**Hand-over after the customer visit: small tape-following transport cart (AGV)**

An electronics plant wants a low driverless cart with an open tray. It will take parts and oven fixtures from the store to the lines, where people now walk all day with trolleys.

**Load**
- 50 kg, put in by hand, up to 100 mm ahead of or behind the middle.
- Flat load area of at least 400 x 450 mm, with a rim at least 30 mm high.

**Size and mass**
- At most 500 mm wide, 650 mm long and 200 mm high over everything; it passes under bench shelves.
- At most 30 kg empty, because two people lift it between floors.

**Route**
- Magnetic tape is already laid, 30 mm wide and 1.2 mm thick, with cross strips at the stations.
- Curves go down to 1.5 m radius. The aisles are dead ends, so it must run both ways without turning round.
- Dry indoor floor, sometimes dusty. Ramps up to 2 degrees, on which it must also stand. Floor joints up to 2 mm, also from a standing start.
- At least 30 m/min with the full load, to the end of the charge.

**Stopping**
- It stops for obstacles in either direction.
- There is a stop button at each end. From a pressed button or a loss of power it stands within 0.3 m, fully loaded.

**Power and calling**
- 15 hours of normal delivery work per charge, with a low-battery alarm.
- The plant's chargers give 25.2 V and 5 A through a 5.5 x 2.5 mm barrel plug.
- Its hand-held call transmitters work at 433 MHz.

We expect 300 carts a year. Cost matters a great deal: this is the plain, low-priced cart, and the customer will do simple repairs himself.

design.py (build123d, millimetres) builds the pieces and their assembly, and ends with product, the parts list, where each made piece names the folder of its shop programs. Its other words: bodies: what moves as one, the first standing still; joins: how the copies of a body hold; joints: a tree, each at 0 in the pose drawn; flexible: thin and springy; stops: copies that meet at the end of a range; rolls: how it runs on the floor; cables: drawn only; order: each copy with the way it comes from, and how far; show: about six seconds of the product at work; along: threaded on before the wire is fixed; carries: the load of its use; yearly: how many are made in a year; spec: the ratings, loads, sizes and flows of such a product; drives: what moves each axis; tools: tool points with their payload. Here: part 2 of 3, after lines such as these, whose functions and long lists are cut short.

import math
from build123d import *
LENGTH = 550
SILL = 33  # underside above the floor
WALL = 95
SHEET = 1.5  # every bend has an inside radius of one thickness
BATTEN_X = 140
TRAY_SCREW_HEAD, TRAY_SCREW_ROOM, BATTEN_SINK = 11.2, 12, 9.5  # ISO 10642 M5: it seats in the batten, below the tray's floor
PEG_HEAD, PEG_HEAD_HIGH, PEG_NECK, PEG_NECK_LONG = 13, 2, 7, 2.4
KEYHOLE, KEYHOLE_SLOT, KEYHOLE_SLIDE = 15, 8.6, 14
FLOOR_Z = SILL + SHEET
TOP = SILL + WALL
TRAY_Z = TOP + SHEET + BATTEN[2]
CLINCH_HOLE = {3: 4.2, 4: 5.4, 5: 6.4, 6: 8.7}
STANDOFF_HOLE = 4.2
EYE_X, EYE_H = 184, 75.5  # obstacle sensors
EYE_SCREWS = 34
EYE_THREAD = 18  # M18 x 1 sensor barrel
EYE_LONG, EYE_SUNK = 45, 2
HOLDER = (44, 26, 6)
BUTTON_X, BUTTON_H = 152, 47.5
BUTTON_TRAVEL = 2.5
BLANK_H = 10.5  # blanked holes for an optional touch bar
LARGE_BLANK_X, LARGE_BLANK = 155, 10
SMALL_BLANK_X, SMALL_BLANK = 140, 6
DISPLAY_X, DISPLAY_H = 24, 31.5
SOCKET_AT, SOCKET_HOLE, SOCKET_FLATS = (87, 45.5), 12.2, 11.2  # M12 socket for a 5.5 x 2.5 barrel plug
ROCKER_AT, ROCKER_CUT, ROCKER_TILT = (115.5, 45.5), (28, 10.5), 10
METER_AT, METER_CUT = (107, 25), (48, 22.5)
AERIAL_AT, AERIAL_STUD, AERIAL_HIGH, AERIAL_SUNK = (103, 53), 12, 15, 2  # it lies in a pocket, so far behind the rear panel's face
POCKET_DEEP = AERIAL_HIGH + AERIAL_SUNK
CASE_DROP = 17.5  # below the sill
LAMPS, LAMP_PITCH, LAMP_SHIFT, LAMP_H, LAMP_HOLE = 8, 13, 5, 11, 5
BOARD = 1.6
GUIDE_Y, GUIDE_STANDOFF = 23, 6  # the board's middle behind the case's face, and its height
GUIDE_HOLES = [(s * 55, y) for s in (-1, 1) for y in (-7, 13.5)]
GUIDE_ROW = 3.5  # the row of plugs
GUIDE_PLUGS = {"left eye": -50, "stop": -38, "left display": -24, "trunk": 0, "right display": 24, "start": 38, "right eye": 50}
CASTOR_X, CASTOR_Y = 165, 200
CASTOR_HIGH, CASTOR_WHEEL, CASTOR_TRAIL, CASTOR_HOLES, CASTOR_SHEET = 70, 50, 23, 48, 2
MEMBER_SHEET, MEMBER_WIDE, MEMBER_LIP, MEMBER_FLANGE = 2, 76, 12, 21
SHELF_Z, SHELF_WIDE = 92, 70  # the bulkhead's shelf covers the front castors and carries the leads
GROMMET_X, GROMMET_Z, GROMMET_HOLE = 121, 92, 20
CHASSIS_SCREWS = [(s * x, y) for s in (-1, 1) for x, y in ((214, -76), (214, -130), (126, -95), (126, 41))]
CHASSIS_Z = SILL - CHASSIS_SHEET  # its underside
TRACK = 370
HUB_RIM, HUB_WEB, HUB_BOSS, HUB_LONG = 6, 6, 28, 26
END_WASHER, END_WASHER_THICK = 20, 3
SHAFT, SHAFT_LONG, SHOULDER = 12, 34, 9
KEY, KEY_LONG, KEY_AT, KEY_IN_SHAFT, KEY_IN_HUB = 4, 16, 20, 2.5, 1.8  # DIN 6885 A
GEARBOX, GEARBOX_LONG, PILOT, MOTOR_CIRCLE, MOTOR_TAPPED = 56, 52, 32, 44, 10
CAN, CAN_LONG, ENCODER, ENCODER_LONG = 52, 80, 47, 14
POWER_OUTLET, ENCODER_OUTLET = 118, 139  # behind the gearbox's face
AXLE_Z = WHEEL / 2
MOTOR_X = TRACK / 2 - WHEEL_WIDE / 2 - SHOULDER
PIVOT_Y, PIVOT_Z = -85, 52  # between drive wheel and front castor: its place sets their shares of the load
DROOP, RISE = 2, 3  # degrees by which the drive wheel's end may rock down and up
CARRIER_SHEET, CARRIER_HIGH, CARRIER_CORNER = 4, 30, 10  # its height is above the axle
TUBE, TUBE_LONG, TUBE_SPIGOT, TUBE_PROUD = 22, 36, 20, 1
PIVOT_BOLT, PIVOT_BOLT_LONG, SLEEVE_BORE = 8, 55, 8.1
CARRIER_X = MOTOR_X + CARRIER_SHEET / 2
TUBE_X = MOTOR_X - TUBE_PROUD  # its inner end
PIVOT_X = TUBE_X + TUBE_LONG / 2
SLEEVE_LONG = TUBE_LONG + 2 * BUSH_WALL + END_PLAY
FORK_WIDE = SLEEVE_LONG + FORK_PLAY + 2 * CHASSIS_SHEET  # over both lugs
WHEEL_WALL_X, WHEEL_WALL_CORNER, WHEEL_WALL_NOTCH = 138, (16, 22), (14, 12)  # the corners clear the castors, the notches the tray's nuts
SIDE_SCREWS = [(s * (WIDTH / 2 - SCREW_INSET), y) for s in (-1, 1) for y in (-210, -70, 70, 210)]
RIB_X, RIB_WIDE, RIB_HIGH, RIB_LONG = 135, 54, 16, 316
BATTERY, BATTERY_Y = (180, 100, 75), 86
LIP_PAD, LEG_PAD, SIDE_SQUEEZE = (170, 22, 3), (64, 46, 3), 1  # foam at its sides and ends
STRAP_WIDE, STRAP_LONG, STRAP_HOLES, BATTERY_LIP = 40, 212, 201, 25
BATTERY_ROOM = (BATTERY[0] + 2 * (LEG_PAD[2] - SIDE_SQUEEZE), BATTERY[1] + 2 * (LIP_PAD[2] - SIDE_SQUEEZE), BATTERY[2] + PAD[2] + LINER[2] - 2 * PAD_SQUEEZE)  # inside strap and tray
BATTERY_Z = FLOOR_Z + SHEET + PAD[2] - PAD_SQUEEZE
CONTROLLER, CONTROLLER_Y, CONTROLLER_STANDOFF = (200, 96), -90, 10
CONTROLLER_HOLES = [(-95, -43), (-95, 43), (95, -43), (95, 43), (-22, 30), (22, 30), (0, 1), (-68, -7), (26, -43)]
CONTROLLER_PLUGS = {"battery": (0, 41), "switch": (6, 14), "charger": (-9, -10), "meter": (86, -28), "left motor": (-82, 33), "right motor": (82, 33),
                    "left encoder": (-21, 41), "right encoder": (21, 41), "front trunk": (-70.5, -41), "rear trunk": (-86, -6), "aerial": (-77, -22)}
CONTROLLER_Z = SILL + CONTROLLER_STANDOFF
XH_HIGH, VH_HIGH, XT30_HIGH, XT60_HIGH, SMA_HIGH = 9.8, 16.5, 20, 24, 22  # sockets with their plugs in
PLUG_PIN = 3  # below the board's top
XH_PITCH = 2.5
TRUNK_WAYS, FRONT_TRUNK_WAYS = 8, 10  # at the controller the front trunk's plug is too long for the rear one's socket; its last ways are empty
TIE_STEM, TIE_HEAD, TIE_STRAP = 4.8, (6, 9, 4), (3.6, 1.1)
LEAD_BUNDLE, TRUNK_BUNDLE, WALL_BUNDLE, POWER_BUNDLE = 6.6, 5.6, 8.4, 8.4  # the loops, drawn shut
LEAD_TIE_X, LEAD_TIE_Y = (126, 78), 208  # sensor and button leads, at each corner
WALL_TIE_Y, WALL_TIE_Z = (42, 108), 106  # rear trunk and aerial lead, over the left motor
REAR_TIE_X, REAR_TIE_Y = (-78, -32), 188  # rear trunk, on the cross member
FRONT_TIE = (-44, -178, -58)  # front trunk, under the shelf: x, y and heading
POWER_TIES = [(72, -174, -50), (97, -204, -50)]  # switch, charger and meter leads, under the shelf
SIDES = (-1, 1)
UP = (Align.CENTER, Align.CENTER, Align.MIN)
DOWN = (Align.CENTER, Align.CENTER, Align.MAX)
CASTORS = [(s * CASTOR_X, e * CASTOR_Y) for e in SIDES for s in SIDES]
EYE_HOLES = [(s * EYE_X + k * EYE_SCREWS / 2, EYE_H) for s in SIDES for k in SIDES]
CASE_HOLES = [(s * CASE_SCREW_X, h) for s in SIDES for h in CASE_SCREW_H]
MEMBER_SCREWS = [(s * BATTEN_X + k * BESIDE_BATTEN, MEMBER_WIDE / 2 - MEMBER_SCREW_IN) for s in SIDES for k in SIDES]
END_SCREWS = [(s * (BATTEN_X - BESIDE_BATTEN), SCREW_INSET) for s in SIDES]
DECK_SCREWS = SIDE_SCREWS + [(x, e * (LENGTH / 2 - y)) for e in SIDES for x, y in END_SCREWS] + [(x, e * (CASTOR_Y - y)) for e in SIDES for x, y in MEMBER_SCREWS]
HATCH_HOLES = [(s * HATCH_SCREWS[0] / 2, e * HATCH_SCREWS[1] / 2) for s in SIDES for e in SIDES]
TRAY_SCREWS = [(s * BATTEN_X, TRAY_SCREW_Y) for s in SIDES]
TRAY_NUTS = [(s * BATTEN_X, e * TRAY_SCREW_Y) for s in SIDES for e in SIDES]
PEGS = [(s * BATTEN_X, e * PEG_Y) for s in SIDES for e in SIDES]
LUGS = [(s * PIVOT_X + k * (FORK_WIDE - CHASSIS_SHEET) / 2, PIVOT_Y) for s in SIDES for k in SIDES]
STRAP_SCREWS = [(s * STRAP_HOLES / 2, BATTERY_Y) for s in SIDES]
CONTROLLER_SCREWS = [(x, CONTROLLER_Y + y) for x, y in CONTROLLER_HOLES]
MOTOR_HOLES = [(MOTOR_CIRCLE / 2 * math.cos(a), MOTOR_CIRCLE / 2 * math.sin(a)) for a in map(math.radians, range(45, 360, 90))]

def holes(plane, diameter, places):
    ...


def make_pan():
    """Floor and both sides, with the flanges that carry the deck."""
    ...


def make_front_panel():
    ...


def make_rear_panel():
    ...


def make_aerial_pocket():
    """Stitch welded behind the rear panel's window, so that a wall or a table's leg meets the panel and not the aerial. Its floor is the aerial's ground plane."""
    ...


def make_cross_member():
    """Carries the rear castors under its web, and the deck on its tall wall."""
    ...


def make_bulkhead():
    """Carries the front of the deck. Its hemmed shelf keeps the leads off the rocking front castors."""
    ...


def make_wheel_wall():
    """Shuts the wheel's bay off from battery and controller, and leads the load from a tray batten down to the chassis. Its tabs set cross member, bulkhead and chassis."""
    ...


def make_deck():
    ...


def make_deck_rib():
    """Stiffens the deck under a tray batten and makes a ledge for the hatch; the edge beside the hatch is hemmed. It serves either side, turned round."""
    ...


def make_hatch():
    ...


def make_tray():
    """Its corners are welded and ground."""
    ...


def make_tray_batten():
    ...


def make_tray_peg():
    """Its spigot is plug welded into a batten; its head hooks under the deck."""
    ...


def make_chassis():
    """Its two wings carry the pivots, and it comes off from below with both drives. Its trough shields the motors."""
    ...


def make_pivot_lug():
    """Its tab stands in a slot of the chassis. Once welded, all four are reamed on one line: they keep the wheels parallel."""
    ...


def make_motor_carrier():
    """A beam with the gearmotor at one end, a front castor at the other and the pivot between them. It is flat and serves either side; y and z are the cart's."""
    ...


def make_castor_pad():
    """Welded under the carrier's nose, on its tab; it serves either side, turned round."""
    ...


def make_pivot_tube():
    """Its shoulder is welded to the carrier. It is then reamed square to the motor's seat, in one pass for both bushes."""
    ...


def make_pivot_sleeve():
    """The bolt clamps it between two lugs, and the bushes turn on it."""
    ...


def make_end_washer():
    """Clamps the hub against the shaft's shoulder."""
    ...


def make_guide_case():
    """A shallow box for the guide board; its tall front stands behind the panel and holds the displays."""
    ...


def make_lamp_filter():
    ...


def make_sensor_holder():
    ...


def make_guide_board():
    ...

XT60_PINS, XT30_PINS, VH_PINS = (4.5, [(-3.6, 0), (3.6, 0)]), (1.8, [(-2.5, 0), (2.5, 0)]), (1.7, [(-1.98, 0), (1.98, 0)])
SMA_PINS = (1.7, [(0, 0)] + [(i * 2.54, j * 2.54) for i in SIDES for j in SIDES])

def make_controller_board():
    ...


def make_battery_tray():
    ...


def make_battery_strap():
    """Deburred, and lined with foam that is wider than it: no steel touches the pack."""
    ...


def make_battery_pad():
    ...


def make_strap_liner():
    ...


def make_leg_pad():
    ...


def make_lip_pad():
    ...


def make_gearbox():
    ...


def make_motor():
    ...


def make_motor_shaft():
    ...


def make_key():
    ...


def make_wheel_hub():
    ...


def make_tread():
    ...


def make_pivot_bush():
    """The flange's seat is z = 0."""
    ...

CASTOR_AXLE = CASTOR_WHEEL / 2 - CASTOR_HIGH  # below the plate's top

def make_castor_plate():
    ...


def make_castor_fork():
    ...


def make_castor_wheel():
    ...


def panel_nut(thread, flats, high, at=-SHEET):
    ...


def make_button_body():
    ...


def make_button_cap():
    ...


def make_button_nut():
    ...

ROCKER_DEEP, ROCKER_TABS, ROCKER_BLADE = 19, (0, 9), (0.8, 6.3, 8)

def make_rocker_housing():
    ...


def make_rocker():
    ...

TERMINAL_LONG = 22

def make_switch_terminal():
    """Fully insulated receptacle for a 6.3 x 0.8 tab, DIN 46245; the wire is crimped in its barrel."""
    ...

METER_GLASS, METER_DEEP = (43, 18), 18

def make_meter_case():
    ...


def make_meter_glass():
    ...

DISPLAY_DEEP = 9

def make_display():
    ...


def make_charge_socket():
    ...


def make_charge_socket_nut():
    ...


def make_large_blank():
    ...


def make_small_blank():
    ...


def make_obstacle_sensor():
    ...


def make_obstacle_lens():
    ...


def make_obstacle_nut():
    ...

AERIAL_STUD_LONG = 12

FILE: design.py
def make_aerial():
    with BuildPart() as aerial:
        Cone(46 / 2, 43 / 2, AERIAL_HIGH, align=UP)
        fillet(aerial.faces().sort_by(Axis.Z)[-1].edges(), 4)
        Cylinder(AERIAL_STUD / 2, AERIAL_STUD_LONG, align=DOWN)
        chamfer(aerial.faces().sort_by(Axis.Z)[0].edges(), 0.5)
    return aerial.part


def make_aerial_nut():
    return panel_nut(AERIAL_STUD, 17, 4)


# ---------------------------------------------------------------- Bought: battery, plugs and cable parts

BATTERY_OUTLET = 62  # above its base


def make_battery():
    with BuildPart() as pack:
        Box(*BATTERY, align=UP)
        fillet(pack.edges(), 4)
        with Locations((0, -BATTERY[1] / 2, BATTERY_OUTLET)):
            Box(15.5, 16, 8.2)  # XT60 socket with its plug
    return pack.part


def xh_plug(ways):
    """JST XH header with its latched plug; the pins lie along x."""
    long = XH_PITCH * (ways - 1)
    with BuildPart() as plug:
        with Locations((0, -0.5, 0)):
            Box(long + 4.9, 5.75, 7, align=UP)
        Box(long + 3.2, 4, XH_HIGH, align=UP)
        with Locations((0, 0, XH_HIGH)):
            with GridLocations(XH_PITCH, 0, ways, 1):
                Box(1.8, 2.2, 0.6, align=DOWN, mode=Mode.SUBTRACT)
    return plug.part


def pin_section(hole, places):
    return holes(Plane.XY, hole - 0.4, places)


def xt_plug(long, wide, high, pins):
    """XT header with its plug, keyed by two cut corners."""
    with BuildPart() as plug:
        with BuildSketch() as outline:
            Rectangle(long, wide)
            chamfer(outline.vertices().group_by(Axis.X)[0], wide / 3)
        extrude(amount=high)
        with BuildSketch(Plane.XY.offset(high / 2)):  # where the two halves meet
            Rectangle(long, wide)
            Rectangle(long - 0.6, wide - 0.6, mode=Mode.SUBTRACT)
        extrude(amount=0.6, mode=Mode.SUBTRACT)
        extrude(pin_section(*pins), -PLUG_PIN)
    return plug.part


def make_charger_plug():
    with BuildPart() as plug:
        Box(7.9, 6.8, VH_HIGH, align=UP)
        with Locations((0, 4, 3)):
            Box(4, 1.6, 10, align=UP)  # latch
        extrude(pin_section(*VH_PINS), -PLUG_PIN)
    return plug.part


SMA = 6.35  # 1/4-36 thread


def make_aerial_plug():
    with BuildPart() as plug:
        Box(6.4, 6.4, 2, align=UP)
        Cylinder(SMA / 2, 8, align=UP)
        with BuildSketch(Plane.XY.offset(6)):
            RegularPolygon(8 / 2, 6, major_radius=False)
        extrude(amount=7)
        Cylinder(1.8, SMA_HIGH, align=UP)
        extrude(pin_section(*SMA_PINS), -PLUG_PIN)
    return plug.part


def make_grommet():
    """Its tapered lip leads it through the wall."""
    bore, neck = 15 / 2, GROMMET_HOLE / 2
    with BuildPart() as grommet:
        with BuildSketch(Plane.XZ) as section:
            Polygon((bore, 2), (bore, -MEMBER_SHEET - 3), (neck - 1, -MEMBER_SHEET - 3), (neck + 0.8, -MEMBER_SHEET), (neck, -MEMBER_SHEET), (neck, 0), (25 / 2, 0), (25 / 2, 2), align=None)
            fillet(section.vertices().group_by(Axis.Y)[-1], 0.8)
        revolve(axis=Axis.Z)
    return grommet.part


def cable_tie(bundle, sheet):
    """Its arrowhead snaps into a hole of the sheet below z = 0. The strap is drawn shut round a bundle along x, and cut off."""
    stem = TIE_STEM / 2
    with BuildPart() as tie:
        with BuildSketch(Plane.XZ):
            Polygon((0, 0), (0, -sheet - 4), (stem - 0.8, -sheet - 4), (stem + 0.5, -sheet - 0.4), (stem + 0.5, -sheet), (stem, -sheet), (stem, 0), align=None)
        revolve(axis=Axis.Z)
        Box(2 * TIE_STEM, 2.4, sheet + 4, align=DOWN, mode=Mode.SUBTRACT)  # between its two barbed legs
        Box(*TIE_HEAD, align=UP)
        with BuildSketch(Plane.YZ):
            with Locations((0, TIE_HEAD[2] + bundle / 2)):
                Circle(bundle / 2 + TIE_STRAP[1])
                Circle(bundle / 2, mode=Mode.SUBTRACT)
        extrude(amount=TIE_STRAP[0] / 2, both=True)
        with Locations((0, 0, TIE_HEAD[2] + bundle / 2)):
            Cylinder(bundle / 2 + 0.05, TIE_HEAD[0], rotation=(0, 90, 0), mode=Mode.SUBTRACT)  # the saddle
    return tie.part


# ---------------------------------------------------------------- Bought: fasteners

def screw(d, long, head, high, key, domed):
    with BuildPart() as part:
        with BuildSketch(Plane.XZ):
            with BuildLine():
                Polyline((head / 4, high), (0, high), (0, -long), (0.38 * d, -long), (d / 2, 0.12 * d - long), (d / 2, 0), (head / 2, 0), (head / 2, high * (0.15 if domed else 0.9)))
                if domed:
                    RadiusArc((head / 2, high * 0.15), (head / 4, high), -0.55 * head)
                else:
                    Polyline((head / 2, high * 0.9), (head / 2 - high * 0.1, high), (head / 4, high))
            make_face()
        revolve(axis=Axis.Z)
        with BuildSketch(Plane.XY.offset(high)):
            RegularPolygon(key / 2, 6, major_radius=False)
        extrude(amount=-0.55 * high, mode=Mode.SUBTRACT)
    return part.part


def button_screw(d, long):
    """ISO 7380"""
    return screw(d, long, *{3: (5.7, 1.65, 2), 4: (7.6, 2.2, 2.5), 5: (9.5, 2.75, 3), 6: (10.5, 3.3, 4), 8: (14, 4.4, 5)}[d], domed=True)


def cap_screw(d, long):
    """ISO 4762"""
    return screw(d, long, *{5: (8.5, 5, 4)}[d], domed=False)


def make_pivot_nut():
    """ISO 7040 M8"""
    with BuildPart() as nut:
        with BuildSketch():
            RegularPolygon(13 / 2, 6, major_radius=False)
        extrude(amount=6.8)
        Cylinder(12.2 / 2, 9.2, align=UP)
        chamfer(nut.faces().sort_by(Axis.Z)[-1].edges(), 0.9)
        Hole(PIVOT_BOLT / 2)
    return nut.part


def make_tray_screw():
    """ISO 10642 M5 x 10"""
    with BuildPart() as part:
        with BuildSketch(Plane.XZ):
            Polygon((0, 0), (0, -10), (2, -10), (2.5, -9.5), (2.5, 2.5 - TRAY_SCREW_HEAD / 2), (TRAY_SCREW_HEAD / 2, 0), align=None)
        revolve(axis=Axis.Z)
        with BuildSketch():
            RegularPolygon(3 / 2, 6, major_radius=False)
        extrude(amount=-2.2, mode=Mode.SUBTRACT)
    return part.part


def clinch_nut(d):
    body, high = {3: (6.3, 1.5), 4: (7.9, 2), 5: (8.7, 2), 6: (11, 4)}[d]
    with BuildPart() as nut:
        Cylinder(body / 2, high, align=UP)
        Cylinder(CLINCH_HOLE[d] / 2, 0.9, align=DOWN)
        Hole(d / 2)
    return nut.part


def standoff(long):
    with BuildPart() as part:
        Cylinder(STANDOFF_HOLE / 2, long, align=UP)
        Hole(3 / 2)
    return part.part


# ---------------------------------------------------------------- Places

FRONT, REAR = ENDS = (Location(), Rot(0, 0, 180))
FLIP = Rot(180, 0, 0)
PANEL = Pos(0, -LENGTH / 2, SILL)
MEMBER = REAR * Pos(0, -CASTOR_Y, CASTOR_HIGH)
BULKHEAD = Pos(0, -CASTOR_Y, SHELF_Z)
CASE = Pos(0, SHEET - LENGTH / 2, SILL - CASE_DROP)
GUIDE = CASE * Pos(0, GUIDE_Y, GUIDE_STANDOFF)
CONTROL = Pos(0, CONTROLLER_Y, CONTROLLER_Z)


def on_panel(x, h, sunk=0):
    """On the front panel's face, z outward."""
    return PANEL * Pos(x, sunk, h) * Rot(90, 0, 0)


def across(side, x, y, z):
    """So far out on that side, z outward and x up."""
    return Location(Plane((side * x, y, z), x_dir=(0, 0, 1), z_dir=(side, 0, 0)))


def on_guide(plug):
    return GUIDE * Pos(GUIDE_PLUGS[plug], GUIDE_ROW, BOARD)


def on_controller(plug):
    return CONTROL * Pos(*CONTROLLER_PLUGS[plug], BOARD)


def lead_ties(beam, side):
    """At one corner, from the outside inward."""
    return [beam * Pos(side * x, CASTOR_Y - LEAD_TIE_Y, MEMBER_SHEET) * Rot(0, 0, 90 + side * 90) for x in LEAD_TIE_X]


def under_shelf(x, y, heading):
    return Pos(x, y, SHELF_Z) * Rot(0, 0, heading) * FLIP


MOTORS = [across(s, MOTOR_X, 0, AXLE_Z) for s in SIDES]
WHEELS = [motor * Pos(0, 0, SHOULDER) for motor in MOTORS]
SWIVELS = [Pos(x, y, CASTOR_HIGH) * Rot(0, 0, -90) for x, y in CASTORS]
CASTOR_BOLTS = [(x + i * CASTOR_HOLES / 2, y + j * CASTOR_HOLES / 2, CARRIER_SHEET if y < 0 else MEMBER_SHEET) for x, y in CASTORS for i in SIDES for j in SIDES]  # with the sheet's thickness
TUBES = [across(s, TUBE_X, PIVOT_Y, PIVOT_Z) for s in SIDES]
PIVOTS = [across(s, PIVOT_X, PIVOT_Y, PIVOT_Z) for s in SIDES]
WALL_TIES = [Location(Plane((SHEET / 2 - WHEEL_WALL_X, y, WALL_TIE_Z), x_dir=(0, 1, 0), z_dir=(1, 0, 0))) for y in (-WALL_TIE_Y[0], *WALL_TIE_Y)]
TRUNK_TIES = [under_shelf(*FRONT_TIE), *[Pos(x, REAR_TIE_Y, CASTOR_HIGH + MEMBER_SHEET) for x in REAR_TIE_X]]
BATTERY_BAY = Pos(0, BATTERY_Y, FLOOR_Z + SHEET)
EYES = [end * on_panel(s * EYE_X, EYE_H, EYE_SUNK) for end in ENDS for s in SIDES]
STARTS = [end * on_panel(BUTTON_X, BUTTON_H) for end in ENDS]
STOPS = [end * on_panel(-BUTTON_X, BUTTON_H) for end in ENDS]
TERMINALS = [on_panel(*ROCKER_AT) * Pos(x, 0, -ROCKER_DEEP) for x in ROCKER_TABS]
AERIAL = REAR * on_panel(*AERIAL_AT, POCKET_DEEP)

if __name__ == "__main__":
    m3_nut, m4_nut, m5_nut, m6_nut = map(clinch_nut, (3, 4, 5, 6))
    m3x6, m3x8, m5x12 = button_screw(3, 6), button_screw(3, 8), cap_screw(5, 12)
    m4x6, m4x8, m5x8, m5x12_button, m6x10 = button_screw(4, 6), button_screw(4, 8), button_screw(5, 8), button_screw(5, 12), button_screw(6, 10)
    xh2, xh3, xh4, xh8, xt30 = xh_plug(2), xh_plug(3), xh_plug(4), xh_plug(TRUNK_WAYS), xt_plug(10.2, 5.2, XT30_HIGH, XT30_PINS)
    assembly = Compound(children=[
        Pos(0, 0, SILL) * make_pan(),  # Pan-1
        FRONT * PANEL * make_front_panel(),  # Front panel-1
        REAR * PANEL * make_rear_panel(),  # Rear panel-1
        AERIAL * Pos(0, 0, -SHEET) * make_aerial_pocket(),  # Aerial pocket-1
        BULKHEAD * make_bulkhead(),  # Bulkhead-1
        MEMBER * make_cross_member(),  # Cross member-1
        *[Pos(s * WHEEL_WALL_X, 0, FLOOR_Z) * make_wheel_wall() for s in SIDES],  # Wheel wall
        *[Pos(x, y, TOP - SHEET) * FLIP * m4_nut for x, y in SIDE_SCREWS],  # Side flange nut
        *[end * PANEL * Pos(x, y, WALL - SHEET) * FLIP * m4_nut for end in ENDS for x, y in END_SCREWS],  # End flange nut
        *[end * Pos(x, y - CASTOR_Y, TOP - MEMBER_SHEET) * FLIP * m4_nut for end in ENDS for x, y in MEMBER_SCREWS],  # Member flange nut
        *[Pos(x, y, FLOOR_Z) * m5_nut for x, y in CHASSIS_SCREWS],  # Chassis nut
        *[Pos(x, y, SILL) * FLIP * m4_nut for x, y in STRAP_SCREWS],  # Floor nut
        *[Pos(x, y, CASTOR_HIGH + sheet) * m6_nut for x, y, sheet in CASTOR_BOLTS],  # Castor nut
        MEMBER * Pos(GROMMET_X, MEMBER_WIDE / 2, GROMMET_Z - CASTOR_HIGH) * Rot(-90, 0, 0) * make_grommet(),  # Grommet-1
        *[place * make_castor_plate() for place in SWIVELS],  # Castor plate
        *[place * make_castor_fork() for place in SWIVELS],  # Castor fork
        *[place * make_castor_wheel() for place in SWIVELS],  # Castor wheel
        *[Pos(x, y, CASTOR_HIGH - CASTOR_SHEET) * FLIP * m6x10 for x, y, _ in CASTOR_BOLTS],  # Castor screw

        *[end * CASE * make_guide_case() for end in ENDS],  # Guide case
        *[end * on_panel(x, h, 2 * SHEET) * FLIP * m3_nut for end in ENDS for x, h in CASE_HOLES],  # Guide case nut
        *[end * on_panel(x, h) * m3x6 for end in ENDS for x, h in CASE_HOLES],  # Guide case screw
        *[end * on_panel(0, LAMP_H - CASE_DROP, 2 * SHEET) * FLIP * make_lamp_filter() for end in ENDS],  # Lamp filter
        *[end * GUIDE * Pos(x, y, -GUIDE_STANDOFF) * standoff(GUIDE_STANDOFF) for end in ENDS for x, y in GUIDE_HOLES],  # Guide standoff
        *[end * GUIDE * make_guide_board() for end in ENDS],  # Guide board
        *[end * GUIDE * Pos(x, y, BOARD) * m3x6 for end in ENDS for x, y in GUIDE_HOLES],  # Guide board screw
        *[end * on_guide(plug) * xh3 for end in ENDS for plug in ("left eye", "right eye")],  # Sensor plug
        *[end * on_guide(plug) * xh2 for end in ENDS for plug in ("stop", "start")],  # Button plug
        *[on_guide(plug) * xh4 for plug in ("left display", "right display")],  # Display plug
        *[place * xh8 for place in (on_guide("trunk"), REAR * on_guide("trunk"), on_controller("rear trunk"))],  # Trunk plug

        *[eye * Pos(0, 0, EYE_SUNK - SHEET - HOLDER[2]) * make_sensor_holder() for eye in EYES],  # Sensor holder
        *[eye * make_obstacle_sensor() for eye in EYES],  # Obstacle sensor
        *[eye * make_obstacle_lens() for eye in EYES],  # Obstacle sensor lens
        *[eye * make_obstacle_nut() for eye in EYES],  # Obstacle sensor nut
        *[end * on_panel(x, h) * m3x8 for end in ENDS for x, h in EYE_HOLES],  # Sensor screw
        *[place * make_button_body() for place in STARTS],  # Start button
        *[place * make_button_cap() for place in STARTS],  # Start button cap
        *[place * make_button_nut() for place in STARTS],  # Start button nut
        *[place * make_button_body() for place in STOPS],  # Stop button
        *[place * make_button_cap() for place in STOPS],  # Stop button cap
        *[place * make_button_nut() for place in STOPS],  # Stop button nut
        on_panel(*ROCKER_AT) * make_rocker_housing(),  # Main switch-1
        on_panel(*ROCKER_AT) * make_rocker(),  # Main switch rocker-1
        *[place * make_switch_terminal() for place in TERMINALS],  # Switch terminal
        on_panel(*METER_AT) * make_meter_case(),  # Voltmeter-1
        on_panel(*METER_AT) * make_meter_glass(),  # Voltmeter glass-1
        on_panel(*SOCKET_AT) * make_charge_socket(),  # Charge socket-1
        on_panel(*SOCKET_AT) * make_charge_socket_nut(),  # Charge socket nut-1
        *[on_panel(s * DISPLAY_X, DISPLAY_H, SHEET) * make_display() for s in SIDES],  # Display
        *[end * on_panel(s * LARGE_BLANK_X, BLANK_H) * make_large_blank() for end in ENDS for s in SIDES],  # Large blanking plug
        *[end * on_panel(s * SMALL_BLANK_X, BLANK_H) * make_small_blank() for end in ENDS for s in SIDES],  # Small blanking plug

        Pos(0, 0, CHASSIS_Z) * make_chassis(),  # Chassis-1
        *[Pos(x, y, CHASSIS_Z) * FLIP * m5x8 for x, y in CHASSIS_SCREWS],  # Chassis screw
        *[Pos(x, y, SILL) * make_pivot_lug() for x, y in LUGS],  # Pivot lug
        *[Pos(s * CARRIER_X, 0, 0) * make_motor_carrier() for s in SIDES],  # Motor carrier
        *[Pos(s * CASTOR_X, -CASTOR_Y, CASTOR_HIGH) * turn * make_castor_pad() for s, turn in zip(SIDES, (REAR, FRONT))],  # Castor pad
        *[tube * make_pivot_tube() for tube in TUBES],  # Pivot tube
        *[tube * end * make_pivot_bush() for tube in TUBES for end in (FLIP, Pos(0, 0, TUBE_LONG))],  # Pivot bush
        *[pivot * Pos(0, 0, -SLEEVE_LONG / 2) * make_pivot_sleeve() for pivot in PIVOTS],  # Pivot sleeve
        *[pivot * Pos(0, 0, FORK_WIDE / 2) * button_screw(PIVOT_BOLT, PIVOT_BOLT_LONG) for pivot in PIVOTS],  # Pivot bolt
        *[pivot * Pos(0, 0, -FORK_WIDE / 2) * FLIP * make_pivot_nut() for pivot in PIVOTS],  # Pivot nut
        *[motor * make_gearbox() for motor in MOTORS],  # Gearbox
        *[motor * make_motor() for motor in MOTORS],  # Motor
        *[motor * make_motor_shaft() for motor in MOTORS],  # Motor shaft
        *[motor * Pos(x, y, CARRIER_SHEET) * m5x12 for motor in MOTORS for x, y in MOTOR_HOLES],  # Motor screw
        *[motor * Pos(SHAFT / 2 - KEY_IN_SHAFT, 0, KEY_AT) * Rot(0, 90, 0) * make_key() for motor in MOTORS],  # Key
        *[wheel * make_wheel_hub() for wheel in WHEELS],  # Wheel hub
        *[wheel * make_tread() for wheel in WHEELS],  # Tread
        *[wheel * Pos(0, 0, HUB_LONG) * make_end_washer() for wheel in WHEELS],  # End washer
        *[wheel * Pos(0, 0, HUB_LONG + END_WASHER_THICK) * m5x12_button for wheel in WHEELS],  # End screw

        *[Pos(x, y, SILL) * standoff(CONTROLLER_STANDOFF) for x, y in CONTROLLER_SCREWS],  # Controller standoff
        CONTROL * make_controller_board(),  # Controller board-1
        *[CONTROL * Pos(x, y, BOARD) * m3x6 for x, y in CONTROLLER_HOLES],  # Controller screw
        on_controller("battery") * xt_plug(15.5, 8.2, XT60_HIGH, XT60_PINS),  # Battery plug-1
        *[on_controller(plug) * xt30 for plug in ("left motor", "right motor")],  # Motor plug
        on_controller("switch") * xt30,  # Switch plug-1
        *[on_controller(plug) * xh4 for plug in ("left encoder", "right encoder")],  # Encoder plug
        on_controller("front trunk") * xh_plug(FRONT_TRUNK_WAYS),  # Front trunk plug-1
        on_controller("meter") * xh2,  # Meter plug-1
        on_controller("charger") * make_charger_plug(),  # Charger plug-1
        on_controller("aerial") * make_aerial_plug(),  # Aerial plug-1
        AERIAL * make_aerial(),  # Aerial-1
        AERIAL * make_aerial_nut(),  # Aerial nut-1
        *[tie * cable_tie(LEAD_BUNDLE, MEMBER_SHEET) for beam in (BULKHEAD, MEMBER) for s in SIDES for tie in lead_ties(beam, s)],  # Lead tie
        *[tie * cable_tie(TRUNK_BUNDLE, MEMBER_SHEET) for tie in TRUNK_TIES],  # Trunk tie
        *[tie * cable_tie(WALL_BUNDLE, SHEET) for tie in WALL_TIES],  # Wall tie
        *[under_shelf(*tie) * cable_tie(POWER_BUNDLE, MEMBER_SHEET) for tie in POWER_TIES],  # Power tie
        Pos(0, BATTERY_Y, FLOOR_Z) * make_battery_tray(),  # Battery tray-1
        BATTERY_BAY * make_battery_pad(),  # Battery pad-1
        *[BATTERY_BAY * turn * Pos(0, BATTERY_ROOM[1] / 2, BATTERY_LIP - LIP_PAD[1] / 2) * Rot(90, 0, 0) * make_lip_pad() for turn in ENDS],  # Lip pad
        Pos(0, BATTERY_Y, BATTERY_Z) * make_battery(),  # Battery-1
        BATTERY_BAY * make_battery_strap(),  # Battery strap-1
        BATTERY_BAY * Pos(0, 0, BATTERY_ROOM[2]) * FLIP * make_strap_liner(),  # Strap liner-1
        *[BATTERY_BAY * turn * Pos(-BATTERY_ROOM[0] / 2, 0, BATTERY_ROOM[2] / 2) * Rot(0, 90, 0) * make_leg_pad() for turn in ENDS],  # Leg pad
        *[Pos(x, y, FLOOR_Z + 2 * SHEET) * m4x8 for x, y in STRAP_SCREWS],  # Strap screw

        Pos(0, 0, TOP) * make_deck(),  # Deck-1
        *[turn * Pos(RIB_X, 0, TOP) * make_deck_rib() for turn in (REAR, FRONT)],  # Deck rib
        *[Pos(x, y, TOP - SHEET) * FLIP * m4_nut for x, y in HATCH_HOLES],  # Hatch nut
        *[Pos(x, y, TOP - SHEET) * FLIP * m5_nut for x, y in TRAY_NUTS],  # Tray nut
        *[Pos(x, y, TOP + SHEET) * m4x6 for x, y in DECK_SCREWS],  # Deck screw
        Pos(0, 0, TOP) * make_hatch(),  # Hatch-1
        *[Pos(x, y, TOP + SHEET) * m4x6 for x, y in HATCH_HOLES],  # Hatch screw
        Pos(0, 0, TRAY_Z) * make_tray(),  # Tray-1
        *[Pos(s * BATTEN_X, 0, TOP + SHEET) * make_tray_batten() for s in SIDES],  # Tray batten
        *[Pos(x, y, TOP + SHEET - PEG_NECK_LONG) * make_tray_peg() for x, y in PEGS],  # Tray peg
        *[Pos(x, y, TRAY_Z + (TRAY_SCREW_HEAD - BATTEN_SINK) / 2) * make_tray_screw() for x, y in TRAY_SCREWS],  # Tray screw
    ])


# ---------------------------------------------------------------- Product

def copies(piece, *numbers):
    """Copies 1 to n of a piece, or those from a first to a last."""
    first, last = numbers if len(numbers) == 2 else (1, numbers[0])
    return [f"{piece}-{k}" for k in range(first, last + 1)]


def share(piece, each, n):
    """The n-th set of so many copies."""
    return copies(piece, each * (n - 1) + 1, each * n)


def point(place, x=0, y=0, z=0):
    return [round(v, 3) for v in (place * Pos(x, y, z)).position]


def way(place, x=0, y=0, z=1):
    return [round(v, 3) for v in (place * Pos(x, y, z)).position - place.position]


def put(what, source=None, travel=None, path=None):
    step = {"put": [what] if isinstance(what, str) else what}
    return step | ({"path": path} if path else {"from": source, "travel": travel} if source else {})


def built(name, steps, source=None, travel=None, path=None):
    """A group that is built aside and then put in."""
    return [{"group": name, "steps": steps}, put("@" + name, source, travel, path)]


def thread(male, d, pitch, start, end, x=0, y=0):
    return {"male": male, "d": d, "pitch": pitch, "from": [x, y, start], "to": [x, y, end]}


def made(folder, material, finish, **more):
    return {"folder": folder, "material": material, "finish": finish, **more}


def bought(name, material, finish, grams, *threads):
    return {"bought": name, "material": material, "finish": finish, "grams": grams} | ({"threads": list(threads)} if threads else {})


def cable(d, finish, *corners, start="frame"):
    """Runs straight from corner to corner, and bends at 3.6 diameters."""
    spots = [Vector(*c) for c in corners]
    runs = [(b - a).normalized() for a, b in zip(spots, spots[1:])]
    through = [(start, spots[0], runs[0])]
    for corner, before, after in zip(spots[1:], runs, runs[1:]):
        lead = 3.6 * d * math.tan(math.radians(before.get_angle(after)) / 2)
        through += [("frame", corner - before * lead, before), ("frame", corner + after * lead, after)]
    through.append(("frame", spots[-1], runs[-1]))
    return {"d": d, "finish": finish, "through": [[body, [round(v, 2) for v in at], [round(v, 3) for v in run]] for body, at, run in through]}


def at_height(spot, z):
    return (spot[0], spot[1], z)


def tied(ties, bundle, across_by=0, up_by=0, run=9):
    """The corners of a lead that runs straight through these ties, so far off the middle of their loops."""
    return [point(tie, x, across_by, TIE_HEAD[2] + bundle / 2 + up_by) for tie, x in ((ties[0], -run), (ties[-1], run))]

def end_cables(end, beam):
    """Each obstacle sensor and the button below it to that end's guide board, through two ties on the shelf or web over the castor."""
    leads = []
    for s, eye, button in zip(SIDES, ("left eye", "right eye"), ("stop", "start")):
        ties = lead_ties(beam, s)
        tail, socket = point(end * on_panel(s * EYE_X, EYE_H, EYE_SUNK), z=-EYE_LONG), point(end * on_guide(eye), z=XH_HIGH)
        first, (_, y, z) = tied(ties, LEAD_BUNDLE, up_by=1.5)
        leads.append(cable(3.5, "black rubber", tail, (tail[0], y, tail[2]), first, (socket[0], y, z), at_height(socket, z + 3), socket))
        tag, socket = point(end * on_panel(s * BUTTON_X, BUTTON_H), y=1.4, z=-20), point(end * on_guide(button), z=XH_HIGH)
        z = tied(ties, LEAD_BUNDLE, up_by=-1.75)[0][2]
        climb = [at_height(tag, z + 4)] if beam is BULKHEAD else []
        leads.append(cable(3, "black rubber", tag, *climb, (tag[0], y, z), (socket[0], y, z), at_height(socket, z + 5), socket))
    return leads


def display_lead(side, plug):
    tail, socket = point(on_panel(side * DISPLAY_X, DISPLAY_H, SHEET), z=-DISPLAY_DEEP - 3), point(on_guide(plug), z=XH_HIGH)
    return cable(3, "grey rubber", tail, at_height(socket, tail[2]), socket)


def front_trunk():
    cores = (TRUNK_WAYS - FRONT_TRUNK_WAYS) * XH_PITCH / 2  # the middle of the ways in use
    start, socket = point(on_controller("front trunk"), x=cores, z=XH_HIGH), point(on_guide("trunk"), z=XH_HIGH)
    _, past = tied(TRUNK_TIES[:1], TRUNK_BUNDLE)
    return cable(5.5, "grey rubber", start, at_height(start, past[2]), past, at_height(socket, 66), socket)


def along_wall(start, inward):
    """From the controller across to the left wheel wall, well below the deck rib; through its ties, and down through the grommet."""
    first, last = tied(WALL_TIES, WALL_BUNDLE, up_by=inward, run=14)
    x, wall = inward - GROMMET_X, CASTOR_Y - MEMBER_WIDE / 2
    return [start, at_height(start, 80), (first[0], start[1], 86), first, last, (x, wall - 10, GROMMET_Z)]


def rear_trunk():
    corners, socket = along_wall(point(on_controller("rear trunk"), z=XH_HIGH), 1.4), point(REAR * on_guide("trunk"), z=XH_HIGH)
    first, (_, y, z) = tied(TRUNK_TIES[1:], TRUNK_BUNDLE)
    return cable(5.5, "grey rubber", *corners, (corners[-1][0], y, GROMMET_Z), first, (socket[0], y, z), at_height(socket, z + 8), socket)


def front_lead(d, finish, start, place, *onward):
    """From the controller through both ties under the shelf, at that place in the bundle, and on to the panel."""
    first, last = tied([under_shelf(*tie) for tie in POWER_TIES], POWER_BUNDLE, *place, run=10)
    return cable(d, finish, start, at_height(start, first[2]), first, last, *onward)


def switch_lead(side, terminal):
    crimp = point(terminal, z=-TERMINAL_LONG)
    return front_lead(3, "red rubber", point(on_controller("switch"), x=2.5 * side, z=XT30_HIGH), (-1.2, -1.6 * side - 0.6), (crimp[0], crimp[1] + 9, crimp[2]), crimp)


def charger_lead():
    tag = point(on_panel(*SOCKET_AT), y=2.2, z=-17)
    return front_lead(4, "black rubber", point(on_controller("charger"), z=VH_HIGH), (2.1, -0.6), (tag[0], tag[1] + 16, tag[2]), tag)


def motor_leads(side, name):
    leads = []
    for d, finish, back, out, plug, high, top in ((5, "black rubber", POWER_OUTLET, CAN, "motor", XT30_HIGH, 116), (3.5, "grey rubber", ENCODER_OUTLET, ENCODER, "encoder", XH_HIGH, 110)):
        outlet, socket = (side * (MOTOR_X - back), 0, AXLE_Z + out / 2 + 3), point(on_controller(f"{name} {plug}"), z=high)
        leads.append(cable(d, finish, outlet, at_height(outlet, top), at_height(socket, top), socket, start=f"{name} carrier"))
    return leads


POLES = ((1, "red rubber"), (-1, "black rubber"))


def battery_lead(pole, finish):
    socket = point(on_controller("battery"), x=3.6 * pole, z=XT60_HIGH)
    outlet = (socket[0], BATTERY_Y - BATTERY[1] / 2 - 8, BATTERY_Z + BATTERY_OUTLET)
    return cable(3, finish, outlet, at_height(socket, outlet[2]), socket)


def meter_lead(pole, finish):
    tail, socket = point(on_panel(*METER_AT), x=-15 - 1.25 * pole, z=-METER_DEEP - 3), point(on_controller("meter"), x=-1.25 * pole, z=XH_HIGH)
    return front_lead(1.6, finish, socket, (0.9 + 0.85 * pole, 2.8), (tail[0], tail[1] + 12, tail[2]), tail)


def aerial_lead():
    """Beside the rear trunk, through its ties and grommet."""
    corners, stud = along_wall(point(on_controller("aerial"), z=SMA_HIGH), -2.8), point(AERIAL, z=-AERIAL_STUD_LONG)
    return cable(2.8, "black rubber", *corners, (corners[-1][0], CASTOR_Y, GROMMET_Z), (stud[0], stud[1] - 12, stud[2]), stud)


ABOVE, BELOW = [0, 0, 1], [0, 0, -1]
HANDS = ((1, -1, "left"), (2, 1, "right"))  # copy number, side, name
FACES = ((1, FRONT, "front"), (2, REAR, "rear"))
CORNERS = ("front left", "front right", "rear left", "rear right")


def castor(n):
    return put([f"Castor {part}-{n}" for part in ("plate", "fork", "wheel")], BELOW, 60)


def shell_steps():
    front, rear = [0, -1, 0], [0, 1, 0]
    return [put("Pan-1"), put(copies("Side flange nut", 8) + copies("Floor nut", 2), BELOW, 6), put(copies("Chassis nut", len(CHASSIS_SCREWS)), ABOVE, 6),
            put(copies("Controller standoff", len(CONTROLLER_HOLES)), BELOW, 14), put(copies("Wheel wall", 2), ABOVE, 100),
            *built("bulkhead", [put("Bulkhead-1"), put(share("Member flange nut", 4, 1), BELOW, 6)], front, 130),
            *built("cross member", [put("Cross member-1"), put(share("Castor nut", 8, 2), ABOVE, 8), put(share("Member flange nut", 4, 2), BELOW, 6)], rear, 130),
            *built("front end", [put("Front panel-1"), put(share("End flange nut", 2, 1), BELOW, 6)], front, 30),
            *built("rear end", [put("Rear panel-1"), put(share("End flange nut", 2, 2), BELOW, 6), put("Aerial pocket-1", front, 25)], rear, 30),
            castor(3), castor(4), put(share("Castor screw", 8, 2), BELOW, 50), put("Grommet-1", front, 10)]


def end_steps(n, end, name):
    out, inward = way(end, y=-1, z=0), way(end, y=1, z=0)
    plugs = share("Sensor plug", 2, n) + share("Button plug", 2, n) + [f"Trunk plug-{n}"] + (copies("Display plug", 2) if end is FRONT else [])
    steps = built(f"{name} guide sensor", [
        put(f"Guide case-{n}"), put(share("Guide case nut", 4, n), inward, 6), put(share("Guide standoff", 4, n), BELOW, 10), put(f"Lamp filter-{n}", inward, 5),
        *built(f"{name} guide board", [put(f"Guide board-{n}"), put(plugs, ABOVE, 10)], path=[[0, 0, 14], way(end, y=12, z=0), [0, 0, 56]]),
        put(share("Guide board screw", 4, n), ABOVE, 20)], BELOW, 70)
    steps.append(put(share("Guide case screw", 4, n), out, 12))
    for k in (2 * n - 1, 2 * n):
        steps += built(f"obstacle sensor {k}", [put(f"Sensor holder-{k}"), put([f"Obstacle sensor-{k}", f"Obstacle sensor lens-{k}"], inward, 10), put(f"Obstacle sensor nut-{k}", inward, 45)],
                       path=[way(end, y=22, z=0), [0, 0, 50]])
    return steps + [put(share("Sensor screw", 4, n), out, 12), put(share("Large blanking plug", 2, n) + share("Small blanking plug", 2, n), out, 12),
                    *[step for job in ("Start", "Stop") for step in (put([f"{job} button-{n}", f"{job} button cap-{n}"], out, 30), put(f"{job} button nut-{n}", inward, 25))]]


def control_steps():
    """The switch's wires are drawn out through its cut-out and pushed on before it is snapped in."""
    front, rear = [0, -1, 0], [0, 1, 0]
    return [put("Charge socket-1", front, 25), put("Charge socket nut-1", rear, 20), put(["Voltmeter-1", "Voltmeter glass-1"], front, 28),
            *built("wired switch", [put(["Main switch-1", "Main switch rocker-1"]), put(copies("Switch terminal", 2), rear, 12)], front, 46),
            put(copies("Display", 2), front, 20), put("Aerial-1", rear, 32), put("Aerial nut-1", path=[[0, -25, 0], [0, 0, 50]])]


def drive_steps(n, side, name):
    """The welded carrier gets its bushes, gearmotor, wheel and castor, and is lowered between its two lugs."""
    out, inward = [side, 0, 0], [-side, 0, 0]
    return [*built(f"{name} drive", [
        put(f"Motor carrier-{n}"), put(f"Pivot tube-{n}", out, 10), put(f"Castor pad-{n}", BELOW, 15), put(share("Castor nut", 4, n), ABOVE, 8),
        put(f"Pivot bush-{2 * n - 1}", inward, 15), put(f"Pivot bush-{2 * n}", out, 15), put(f"Pivot sleeve-{n}", out, 40),
        put([f"Gearbox-{n}", f"Motor-{n}", f"Motor shaft-{n}"], inward, 40), put(share("Motor screw", 4, n), out, 20), put(f"Key-{n}", ABOVE, 6),
        put([f"Wheel hub-{n}", f"Tread-{n}"], out, 35), put(f"End washer-{n}", out, 10), put(f"End screw-{n}", out, 18),
        castor(n), put(share("Castor screw", 4, n), BELOW, 50)], ABOVE, 70),
        put(f"Pivot bolt-{n}", out, 60), put(f"Pivot nut-{n}", inward, 15)]


def chassis_steps():
    return built("chassis", [put("Chassis-1"), put(copies("Pivot lug", 4), ABOVE, 10), *[step for hand in HANDS for step in drive_steps(*hand)]],
                 BELOW, 115) + [put(copies("Chassis screw", len(CHASSIS_SCREWS)), BELOW, 15)]


TIES_ON_TOP, TIES_BELOW = copies("Lead tie", 8) + copies("Trunk tie", 2, 3), ["Trunk tie-1", *copies("Power tie", 2)]
CONTROLLER_PLUG_COPIES = ["Battery plug-1", "Switch plug-1", "Charger plug-1", "Meter plug-1", "Aerial plug-1", *copies("Motor plug", 2), *copies("Encoder plug", 2), "Front trunk plug-1", "Trunk plug-3"]


def controller_steps():
    return [*built("controller", [put("Controller board-1"), put(CONTROLLER_PLUG_COPIES, ABOVE, 10)], ABOVE, 100), put(copies("Controller screw", len(CONTROLLER_HOLES)), ABOVE, 20),
            put(TIES_ON_TOP, ABOVE, 10), put(TIES_BELOW, BELOW, 10), put(copies("Wall tie", 3), [1, 0, 0], 10)]


def battery_steps():
    """Through the hatch, once the deck is on."""
    tray = [put("Battery tray-1"), put("Lip pad-1", [0, -1, 0], 10), put("Lip pad-2", [0, 1, 0], 10), put("Battery pad-1", ABOVE, 30)]
    strap = [put("Battery strap-1"), put("Strap liner-1", BELOW, 90), put("Leg pad-1", [1, 0, 0], 10), put("Leg pad-2", [-1, 0, 0], 10)]
    return [*built("battery tray", tray, ABOVE, 100), put("Battery-1", ABOVE, 100), *built("battery strap", strap, ABOVE, 100), put(copies("Strap screw", 2), ABOVE, 100)]


def top_steps():
    ribs = [step for n, _, name in HANDS for step in built(f"{name} rib", [put(f"Deck rib-{n}"), put(share("Hatch nut", 2, n) + share("Tray nut", 2, n), BELOW, 20)], BELOW, 10)]
    battens = [step for n, _, name in HANDS for step in built(f"{name} batten", [put(f"Tray batten-{n}"), put(share("Tray peg", 2, n), BELOW, 10)], BELOW, 10)]
    return [*built("deck", [put("Deck-1"), *ribs], ABOVE, 30), put(copies("Deck screw", len(DECK_SCREWS)), ABOVE, 12),
            *battery_steps(), put("Hatch-1", ABOVE, 10), put(copies("Hatch screw", 4), ABOVE, 12),
            *built("tray", [put("Tray-1"), *battens], path=[[0, -KEYHOLE_SLIDE, 0], [0, 0, 40]]), put(copies("Tray screw", 2), ABOVE, 50)]


def joined(kind, host, *guests):
    return [[guest, host, kind] for some in guests for guest in ([some] if isinstance(some, str) else some)]


def joins():
    # The shell's seams are TIG welded and ground flush, wheel walls and aerial pocket stitch welded; ribs and battens are spot welded, the pegs plug welded.
    # Lugs, pivot tubes and castor pads have fillet welds.
    beams = ("Bulkhead-1", "Cross member-1")
    some = joined("weld", "Pan-1", "Front panel-1", "Rear panel-1", beams) + joined("weld", "Deck-1", copies("Deck rib", 2)) + joined("weld", "Tray-1", copies("Tray batten", 2))
    some += [join for host in ("Pan-1", *beams) for join in joined("weld", host, copies("Wheel wall", 2))]
    some += joined("weld", "Rear panel-1", "Aerial pocket-1") + joined("weld", "Chassis-1", copies("Pivot lug", 4))
    some += joined("press", "Pan-1", copies("Side flange nut", 8), copies("Chassis nut", len(CHASSIS_SCREWS)), copies("Floor nut", 2), copies("Controller standoff", len(CONTROLLER_HOLES)))
    some += joined("press", "Main switch-1", copies("Switch terminal", 2)) + joined("press", "Cross member-1", share("Castor nut", 8, 2))
    some += joined("snap", "Bulkhead-1", TIES_BELOW) + joined("snap", "Cross member-1", "Grommet-1", copies("Trunk tie", 2, 3)) + joined("snap", "Wheel wall-1", copies("Wall tie", 3))
    for (n, _, name), beam in zip(FACES, beams):
        panel = f"{name.title()} panel-1"
        some += joined("press", panel, share("End flange nut", 2, n)) + joined("snap", panel, share("Large blanking plug", 2, n), share("Small blanking plug", 2, n))
        some += joined("press", beam, share("Member flange nut", 4, n)) + joined("snap", beam, share("Lead tie", 4, n))
        some += joined("press", f"Guide case-{n}", share("Guide case nut", 4, n), share("Guide standoff", 4, n)) + joined("glue", f"Guide case-{n}", f"Lamp filter-{n}")
        some += joined("solder", f"Guide board-{n}", share("Sensor plug", 2, n), share("Button plug", 2, n), f"Trunk plug-{n}")
    for n, _, name in HANDS:
        some += joined("press", f"Deck rib-{n}", share("Hatch nut", 2, n), share("Tray nut", 2, n))
        some += joined("weld", f"Tray batten-{n}", share("Tray peg", 2, n)) + joined("weld", f"Motor carrier-{n}", f"Pivot tube-{n}", f"Castor pad-{n}")
        some += joined("press", f"Castor pad-{n}", share("Castor nut", 4, n)) + joined("press", f"Pivot tube-{n}", share("Pivot bush", 2, n))
    some += joined("glue", "Battery tray-1", "Battery pad-1", copies("Lip pad", 2)) + joined("glue", "Battery strap-1", "Strap liner-1", copies("Leg pad", 2))
    # Each plug is one piece with its header: only the header is soldered, and the plug pulls out of it
    some += joined("solder", "Guide board-1", copies("Display plug", 2)) + joined("solder", "Controller board-1", CONTROLLER_PLUG_COPIES)
    return some + joined("snap", "Front panel-1", "Voltmeter-1", "Main switch-1") + joined("snap", "Guide case-1", copies("Display", 2))


def bodies():
    moving = {"frame": ["Pan-1"]}
    for n, _, name in HANDS:
        moving[f"{name} carrier"] = [*[f"{piece}-{n}" for piece in ("Motor carrier", "Pivot tube", "Castor pad", "Castor plate", "Gearbox", "Motor")],
                                     *share("Pivot bush", 2, n), *share("Motor screw", 4, n), *share("Castor nut", 4, n), *share("Castor screw", 4, n)]
        moving[f"{name} wheel"] = [f"{piece}-{n}" for piece in ("Motor shaft", "Key", "Wheel hub", "Tread", "End washer", "End screw")]
    for n, name in enumerate(CORNERS, 1):
        moving[f"{name} fork"], moving[f"{name} castor wheel"] = [f"Castor fork-{n}"], [f"Castor wheel-{n}"]
    for n, _, name in FACES:
        moving[f"{name} start cap"], moving[f"{name} stop cap"] = [f"Start button cap-{n}"], [f"Stop button cap-{n}"]
    return moving | {"rocker": ["Main switch rocker-1"]}


def joints():
    some = []
    for _, side, name in HANDS:
        some += [{"name": f"{name} suspension", "type": "hinge", "on": "frame", "moves": f"{name} carrier", "at": [side * PIVOT_X, PIVOT_Y, PIVOT_Z], "axis": [1, 0, 0], "range": [-DROOP, RISE],
                  "holds_by": "load"},  # the carrier stands on its two wheels and follows the floor; 0 is a flat one
                 {"name": f"{name} wheel", "type": "hinge", "on": f"{name} carrier", "moves": f"{name} wheel", "at": [side * TRACK / 2, 0, AXLE_Z], "axis": [1, 0, 0]}]
    for name, place, host in zip(CORNERS, SWIVELS, ("left carrier", "right carrier", "frame", "frame")):
        some += [{"name": f"{name} swivel", "type": "hinge", "on": host, "moves": f"{name} fork", "at": point(place), "axis": [0, 0, 1]},
                 {"name": f"{name} castor", "type": "hinge", "on": f"{name} fork", "moves": f"{name} castor wheel", "at": point(place, -CASTOR_TRAIL, 0, CASTOR_AXLE), "axis": [1, 0, 0]}]
    for n, _, name in FACES:  # a start button springs back by itself; a stop button latches until it is pressed again
        for job, place, latch in (("start", STARTS[n - 1], {}), ("stop", STOPS[n - 1], {"holds_by": [f"Stop button cap-{n}", f"Stop button-{n}"]})):
            some.append({"name": f"{name} {job}", "type": "slide", "on": "frame", "moves": f"{name} {job} cap", "at": point(place), "axis": way(place, z=-1), "range": [0, BUTTON_TRAVEL]} | latch)
    return some + [{"name": "main switch", "type": "hinge", "on": "frame", "moves": "rocker", "at": point(on_panel(*ROCKER_AT), z=1), "axis": [0, 0, 1], "range": [0, 2 * ROCKER_TILT],
                    "holds_by": ["Main switch rocker-1", "Main switch-1"]}]


YELLOW, ZINC, BLACK = "#e3b020 paint", "zinc steel", "black plastic"
GEARMOTOR = "planetary gear motor 56 mm, 24 V 50 W, 30:1, 102 rpm, 3 N m, encoder, keyed 12 mm shaft on two ball bearings, 400 N radial"
DRIVE_WHEEL = "keyed drive wheel 125 x 32, polyurethane 85 Shore A bonded on aluminium, bore 12 H7, keyway 4, 100 kg"
CASTOR = "swivel castor, top plate 60 x 60, 50 x 20 rubber, 40 kg"
EYE = "infrared obstacle sensor M18 x 1, 5 V, 0.8 m, NPN normally closed (it conducts while the way is clear)"
START = "panel push button 16 mm, momentary, 1 NO, 3 A"
HALT = "panel push button 16 mm, latching, 1 NC, 3 A"
SWITCH = "rocker switch 32 x 14, cut-out 28 x 10.5, 1-pole, 16 A"
METER = "LED panel voltmeter 52 x 26, 5 to 30 V"
SOCKET = "DC barrel socket, panel 5.5 x 2.5, M12, high-current type DC-099, 30 V 10 A"
PUCK = "screw-mount puck aerial 433 MHz, 46 x 15, M12 stud, for metal panels, with RG174 lead"
BUTTON_THREAD, BUTTON_NUT_THREAD = thread(True, 16, 1, 0, -11), thread(False, 16, 1, -SHEET, -SHEET - 3)

product = {
    "name": "Tape-guided transport cart (AGV), 50 kg",
    "yearly": 300,
    "pieces": {
        "Pan": made("pan", "steel DC01", YELLOW),
        "Front panel": made("front_panel", "steel DC01", YELLOW),
        "Rear panel": made("rear_panel", "steel DC01", YELLOW),
        "Aerial pocket": made("aerial_pocket", "steel DC01", YELLOW),
        "Bulkhead": made("bulkhead", "steel DC01", YELLOW),
        "Cross member": made("cross_member", "steel DC01", YELLOW),
        "Wheel wall": made("wheel_wall", "steel DC01", YELLOW),
        "Deck": made("deck", "steel DC01", YELLOW),
        "Deck rib": made("deck_rib", "steel DC01", YELLOW),
        "Hatch": made("hatch", "steel DC01", YELLOW),
        "Tray": made("tray", "steel DC01", YELLOW),
        "Tray batten": made("tray_batten", "mild steel S235", YELLOW),
        "Tray peg": made("tray_peg", "mild steel S235", YELLOW),
        "Chassis": made("chassis", "mild steel S235", ZINC),
        "Motor carrier": made("motor_carrier", "mild steel S235", ZINC),
        "Castor pad": made("castor_pad", "mild steel S235", ZINC),
        "Pivot lug": made("pivot_lug", "mild steel S235", ZINC),
        "Pivot tube": made("pivot_tube", "mild steel S235", ZINC),
        "Pivot sleeve": made("pivot_sleeve", "stainless steel 303", "stainless steel"),
        "End washer": made("end_washer", "mild steel S235", ZINC),
        "Guide case": made("guide_case", "aluminium 5052-H32", "anodised aluminium"),
        "Lamp filter": made("lamp_filter", "acrylic", "#160c0c plastic"),
        "Guide board": made("guide_board", "FR4", "green plastic"),
        "Controller board": made("controller_board", "FR4", "green plastic"),
        "Sensor holder": made("sensor_holder", "aluminium 6061-T6", "black anodised aluminium", threads=[
            thread(False, EYE_THREAD, 1, 0, HOLDER[2]), *[thread(False, 3, 0.5, 0, HOLDER[2], s * EYE_SCREWS / 2) for s in SIDES]]),
        "Battery tray": made("battery_tray", "steel DC01", ZINC),
        "Battery strap": made("battery_strap", "steel DC01", ZINC),
        "Battery pad": made("battery_pad", "foam", "dark grey foam"),
        "Strap liner": made("strap_liner", "foam", "dark grey foam"),
        "Leg pad": made("leg_pad", "foam", "dark grey foam"),
        "Lip pad": made("lip_pad", "foam", "dark grey foam"),

        "Gearbox": bought(GEARMOTOR, "steel and zinc", "steel", 680, *[thread(False, 5, 0.8, 0, -MOTOR_TAPPED, x, y) for x, y in MOTOR_HOLES]),
        "Motor": bought(GEARMOTOR, "zinc steel", "grey zinc steel", 820),
        "Motor shaft": bought(GEARMOTOR, "steel C45", "steel", 58, thread(False, 5, 0.8, SHAFT_LONG, SHAFT_LONG - 12.5)),
        "Key": bought("parallel key DIN6885 A 4 x 4 x 16, steel C45", "steel C45", "bright steel", 1.9),
        "Wheel hub": bought(DRIVE_WHEEL, "aluminium", "aluminium", 300),
        "Tread": bought(DRIVE_WHEEL, "polyurethane", "#2b2b2b plastic", 80),
        "Pivot bush": bought("flanged plain bush 12 x 14 x 12, flange 20, plastic", "filled pa6 with solid lubricant", "dark grey plastic", 1),
        "Castor plate": bought(CASTOR, ZINC, ZINC, 86),
        "Castor fork": bought(CASTOR, ZINC, ZINC, 93),
        "Castor wheel": bought(CASTOR, "rubber", "dark grey rubber", 33),
        "Obstacle sensor": bought(EYE, "ABS", BLACK, 22, thread(True, EYE_THREAD, 1, 0, 8 - EYE_LONG)),
        "Obstacle sensor lens": bought(EYE, "PC", "#1f2850 plastic", 0.3),
        "Obstacle sensor nut": bought(EYE, "ABS", BLACK, 1.1, thread(False, EYE_THREAD, 1, EYE_SUNK - SHEET - HOLDER[2], EYE_SUNK - SHEET - HOLDER[2] - 4)),
        "Start button": bought(START, "pa66", BLACK, 5, BUTTON_THREAD),
        "Start button cap": bought(START, "PC", "#1d8f3f plastic", 1),
        "Start button nut": bought(START, "nickel brass", "nickel", 2.8, BUTTON_NUT_THREAD),
        "Stop button": bought(HALT, "pa66", BLACK, 5, BUTTON_THREAD),
        "Stop button cap": bought(HALT, "PC", "#c4242c plastic", 1),
        "Stop button nut": bought(HALT, "nickel brass", "nickel", 2.8, BUTTON_NUT_THREAD),
        "Main switch": bought(SWITCH, "pa66", BLACK, 7),
        "Main switch rocker": bought(SWITCH, "PC", "#b02a30 plastic", 1.1),
        "Switch terminal": bought("fully insulated push-on receptacle 6.3 x 0.8, 1.5 to 2.5 mm2, 20 A", "pa66 and brass", "blue plastic", 1.1),
        "Voltmeter": bought(METER, "ABS", BLACK, 18),
        "Voltmeter glass": bought(METER, "PC", "#3a3638 plastic", 1.3),
        "Display": bought("two-digit LED display module, snap-in, I2C with address jumper, 5 V", "ABS", "#10141f plastic", 6),
        "Charge socket": bought(SOCKET, "pa6, glass-filled", BLACK, 2.6, thread(True, 12, 1, 0, -14)),
        "Charge socket nut": bought(SOCKET, "nickel brass", "nickel", 2.1, thread(False, 12, 1, -SHEET, -SHEET - 4.3)),
        "Large blanking plug": bought("hole plug 10 mm, flat head 13, panel 0.8 to 3.2", "pa66", BLACK, 0.48),
        "Small blanking plug": bought("hole plug 6 mm, flat head 8.5, panel 0.8 to 2.5", "pa66", BLACK, 0.2),
        "Aerial": bought(PUCK, "ABS", BLACK, 35, thread(True, AERIAL_STUD, 1, 0, -AERIAL_STUD_LONG)),
        "Aerial nut": bought(PUCK, "nickel brass", "nickel", 4.6, thread(False, AERIAL_STUD, 1, -SHEET, -SHEET - 4)),
        "Battery": bought("lithium-ion battery pack 6S, 25.2 V 20 Ah, with protection board, thermistor and XT60 socket", "lithium cells in PVC", "#2a5fb0 plastic", 2800),
        "Battery plug": bought("XT60 board connector with plug, 30 A", "pa66 and brass", "yellow plastic", 7),
        # The switch's header is of the other gender than the motors', so that their leads cannot be swapped and its live contact is shrouded
        "Motor plug": bought("XT30 board connector XT30UPB-M with plug XT30U-F, 15 A", "pa66 and brass", "yellow plastic", 2),
        "Switch plug": bought("XT30 board connector XT30UPB-F with plug XT30U-M, 15 A", "pa66 and brass", "yellow plastic", 2),
        "Charger plug": bought("JST VH header with plug, 2-way, 10 A", "pa66 and brass", "white plastic", 1.2),
        "Aerial plug": bought("SMA board jack with plug", "brass", "brass", 5),
        **{name: bought(f"JST XH header with plug, {ways}-way, 3 A", "pa66 and brass", "white plastic", 0.2 * ways)
           for name, ways in (("Button plug", 2), ("Meter plug", 2), ("Sensor plug", 3), ("Display plug", 4), ("Encoder plug", 4), ("Trunk plug", TRUNK_WAYS), ("Front trunk plug", FRONT_TRUNK_WAYS))},
        "Grommet": bought("quick-fit rubber grommet for a 20 mm hole, 20 x 15, 2 mm panel", "rubber", "black rubber", 1.5),
        **{name: bought(f"push-mount cable tie 3.6 x 100, arrowhead for a 4.8 hole, shut on {bundle} mm in {sheet} mm sheet", "pa66", BLACK, 0.7) | {"flexible": True}
           for name, bundle, sheet in (("Lead tie", LEAD_BUNDLE, MEMBER_SHEET), ("Trunk tie", TRUNK_BUNDLE, MEMBER_SHEET), ("Wall tie", WALL_BUNDLE, SHEET), ("Power tie", POWER_BUNDLE, MEMBER_SHEET))},
        **{name: {"bought": "CLINCH M4"} for name in ("Side flange nut", "End flange nut", "Member flange nut", "Floor nut", "Hatch nut")},
        **{name: {"bought": "CLINCH M5"} for name in ("Chassis nut", "Tray nut")},
        "Castor nut": {"bought": "CLINCH M6"},
        "Guide case nut": {"bought": "CLINCH M3"},
        "Guide standoff": {"bought": f"STANDOFF M3x{GUIDE_STANDOFF}"},
        "Controller standoff": {"bought": f"STANDOFF M3x{CONTROLLER_STANDOFF}"},
        **{name: {"bought": "ISO7380 M3x6"} for name in ("Guide board screw", "Controller screw")},
        "Guide case screw": {"bought": "ISO7380 M3x6", "finish": ZINC},
        "Sensor screw": {"bought": "ISO7380 M3x8", "finish": ZINC},
        **{name: {"bought": "ISO7380 M4x6"} for name in ("Deck screw", "Hatch screw")},
        "Strap screw": {"bought": "ISO7380 M4x8"},
        "Pivot bolt": {"bought": f"ISO7380 M{PIVOT_BOLT}x{PIVOT_BOLT_LONG}"},
        "Pivot nut": {"bought": f"ISO7040 M{PIVOT_BOLT}"},
        "Tray screw": {"bought": "ISO10642 M5x10"},
        "Chassis screw": {"bought": "ISO7380 M5x8"},
        "Motor screw": {"bought": "ISO4762 M5x12"},
        "End screw": {"bought": "ISO7380 M5x12"},
        "Castor screw": {"bought": "ISO7380 M6x10"},
    },
    "bodies": bodies(),
    "joins": joins(),
    "joints": joints(),
    "stops": [{"joint": f"{name} suspension", "at": at, "between": [f"Motor carrier-{n}", "Chassis-1"]} for n, _, name in HANDS for at in (-DROOP, RISE)],
    # The shell stands on the two pivots and the rear castors, so the drive wheels share the payload: 300 N of the full cart's 750 N going forward, 325 N going back, and 110 N when it is empty.
    # At a friction of 0.4 they grip with 120 N, on dust (0.3) with 90 N. The cart needs 75 N, 68 N to swing its castors, and 79 or 105 N to start over a 1.2 or 2 mm edge.
    # The foot or crest of a 2 degree ramp rocks the carriers by 1.4 degrees. The 50 kg may lie 125 ahead of the middle; further forward, the shell nods on to the carriers' stops.
    # 102 rpm on a 125 wheel is 40 m/min. The bridges ramp the motors down; on a stop or a loss of power, relays short them within 40 ms, and the full cart stands within 0.2 m.
    # Carts of this size have no holding brake: some 30 N of drag in gears and castors holds it on a 2 degree slope (26 N); on a steeper one it creeps against the shorted motors.
    "drives": [{"joint": f"{name} wheel", "by": [f"Gearbox-{n}", f"Motor shaft-{n}"], "rated": 3, "peak": 6, "speed": 612, "brake": False} for n, _, name in HANDS],
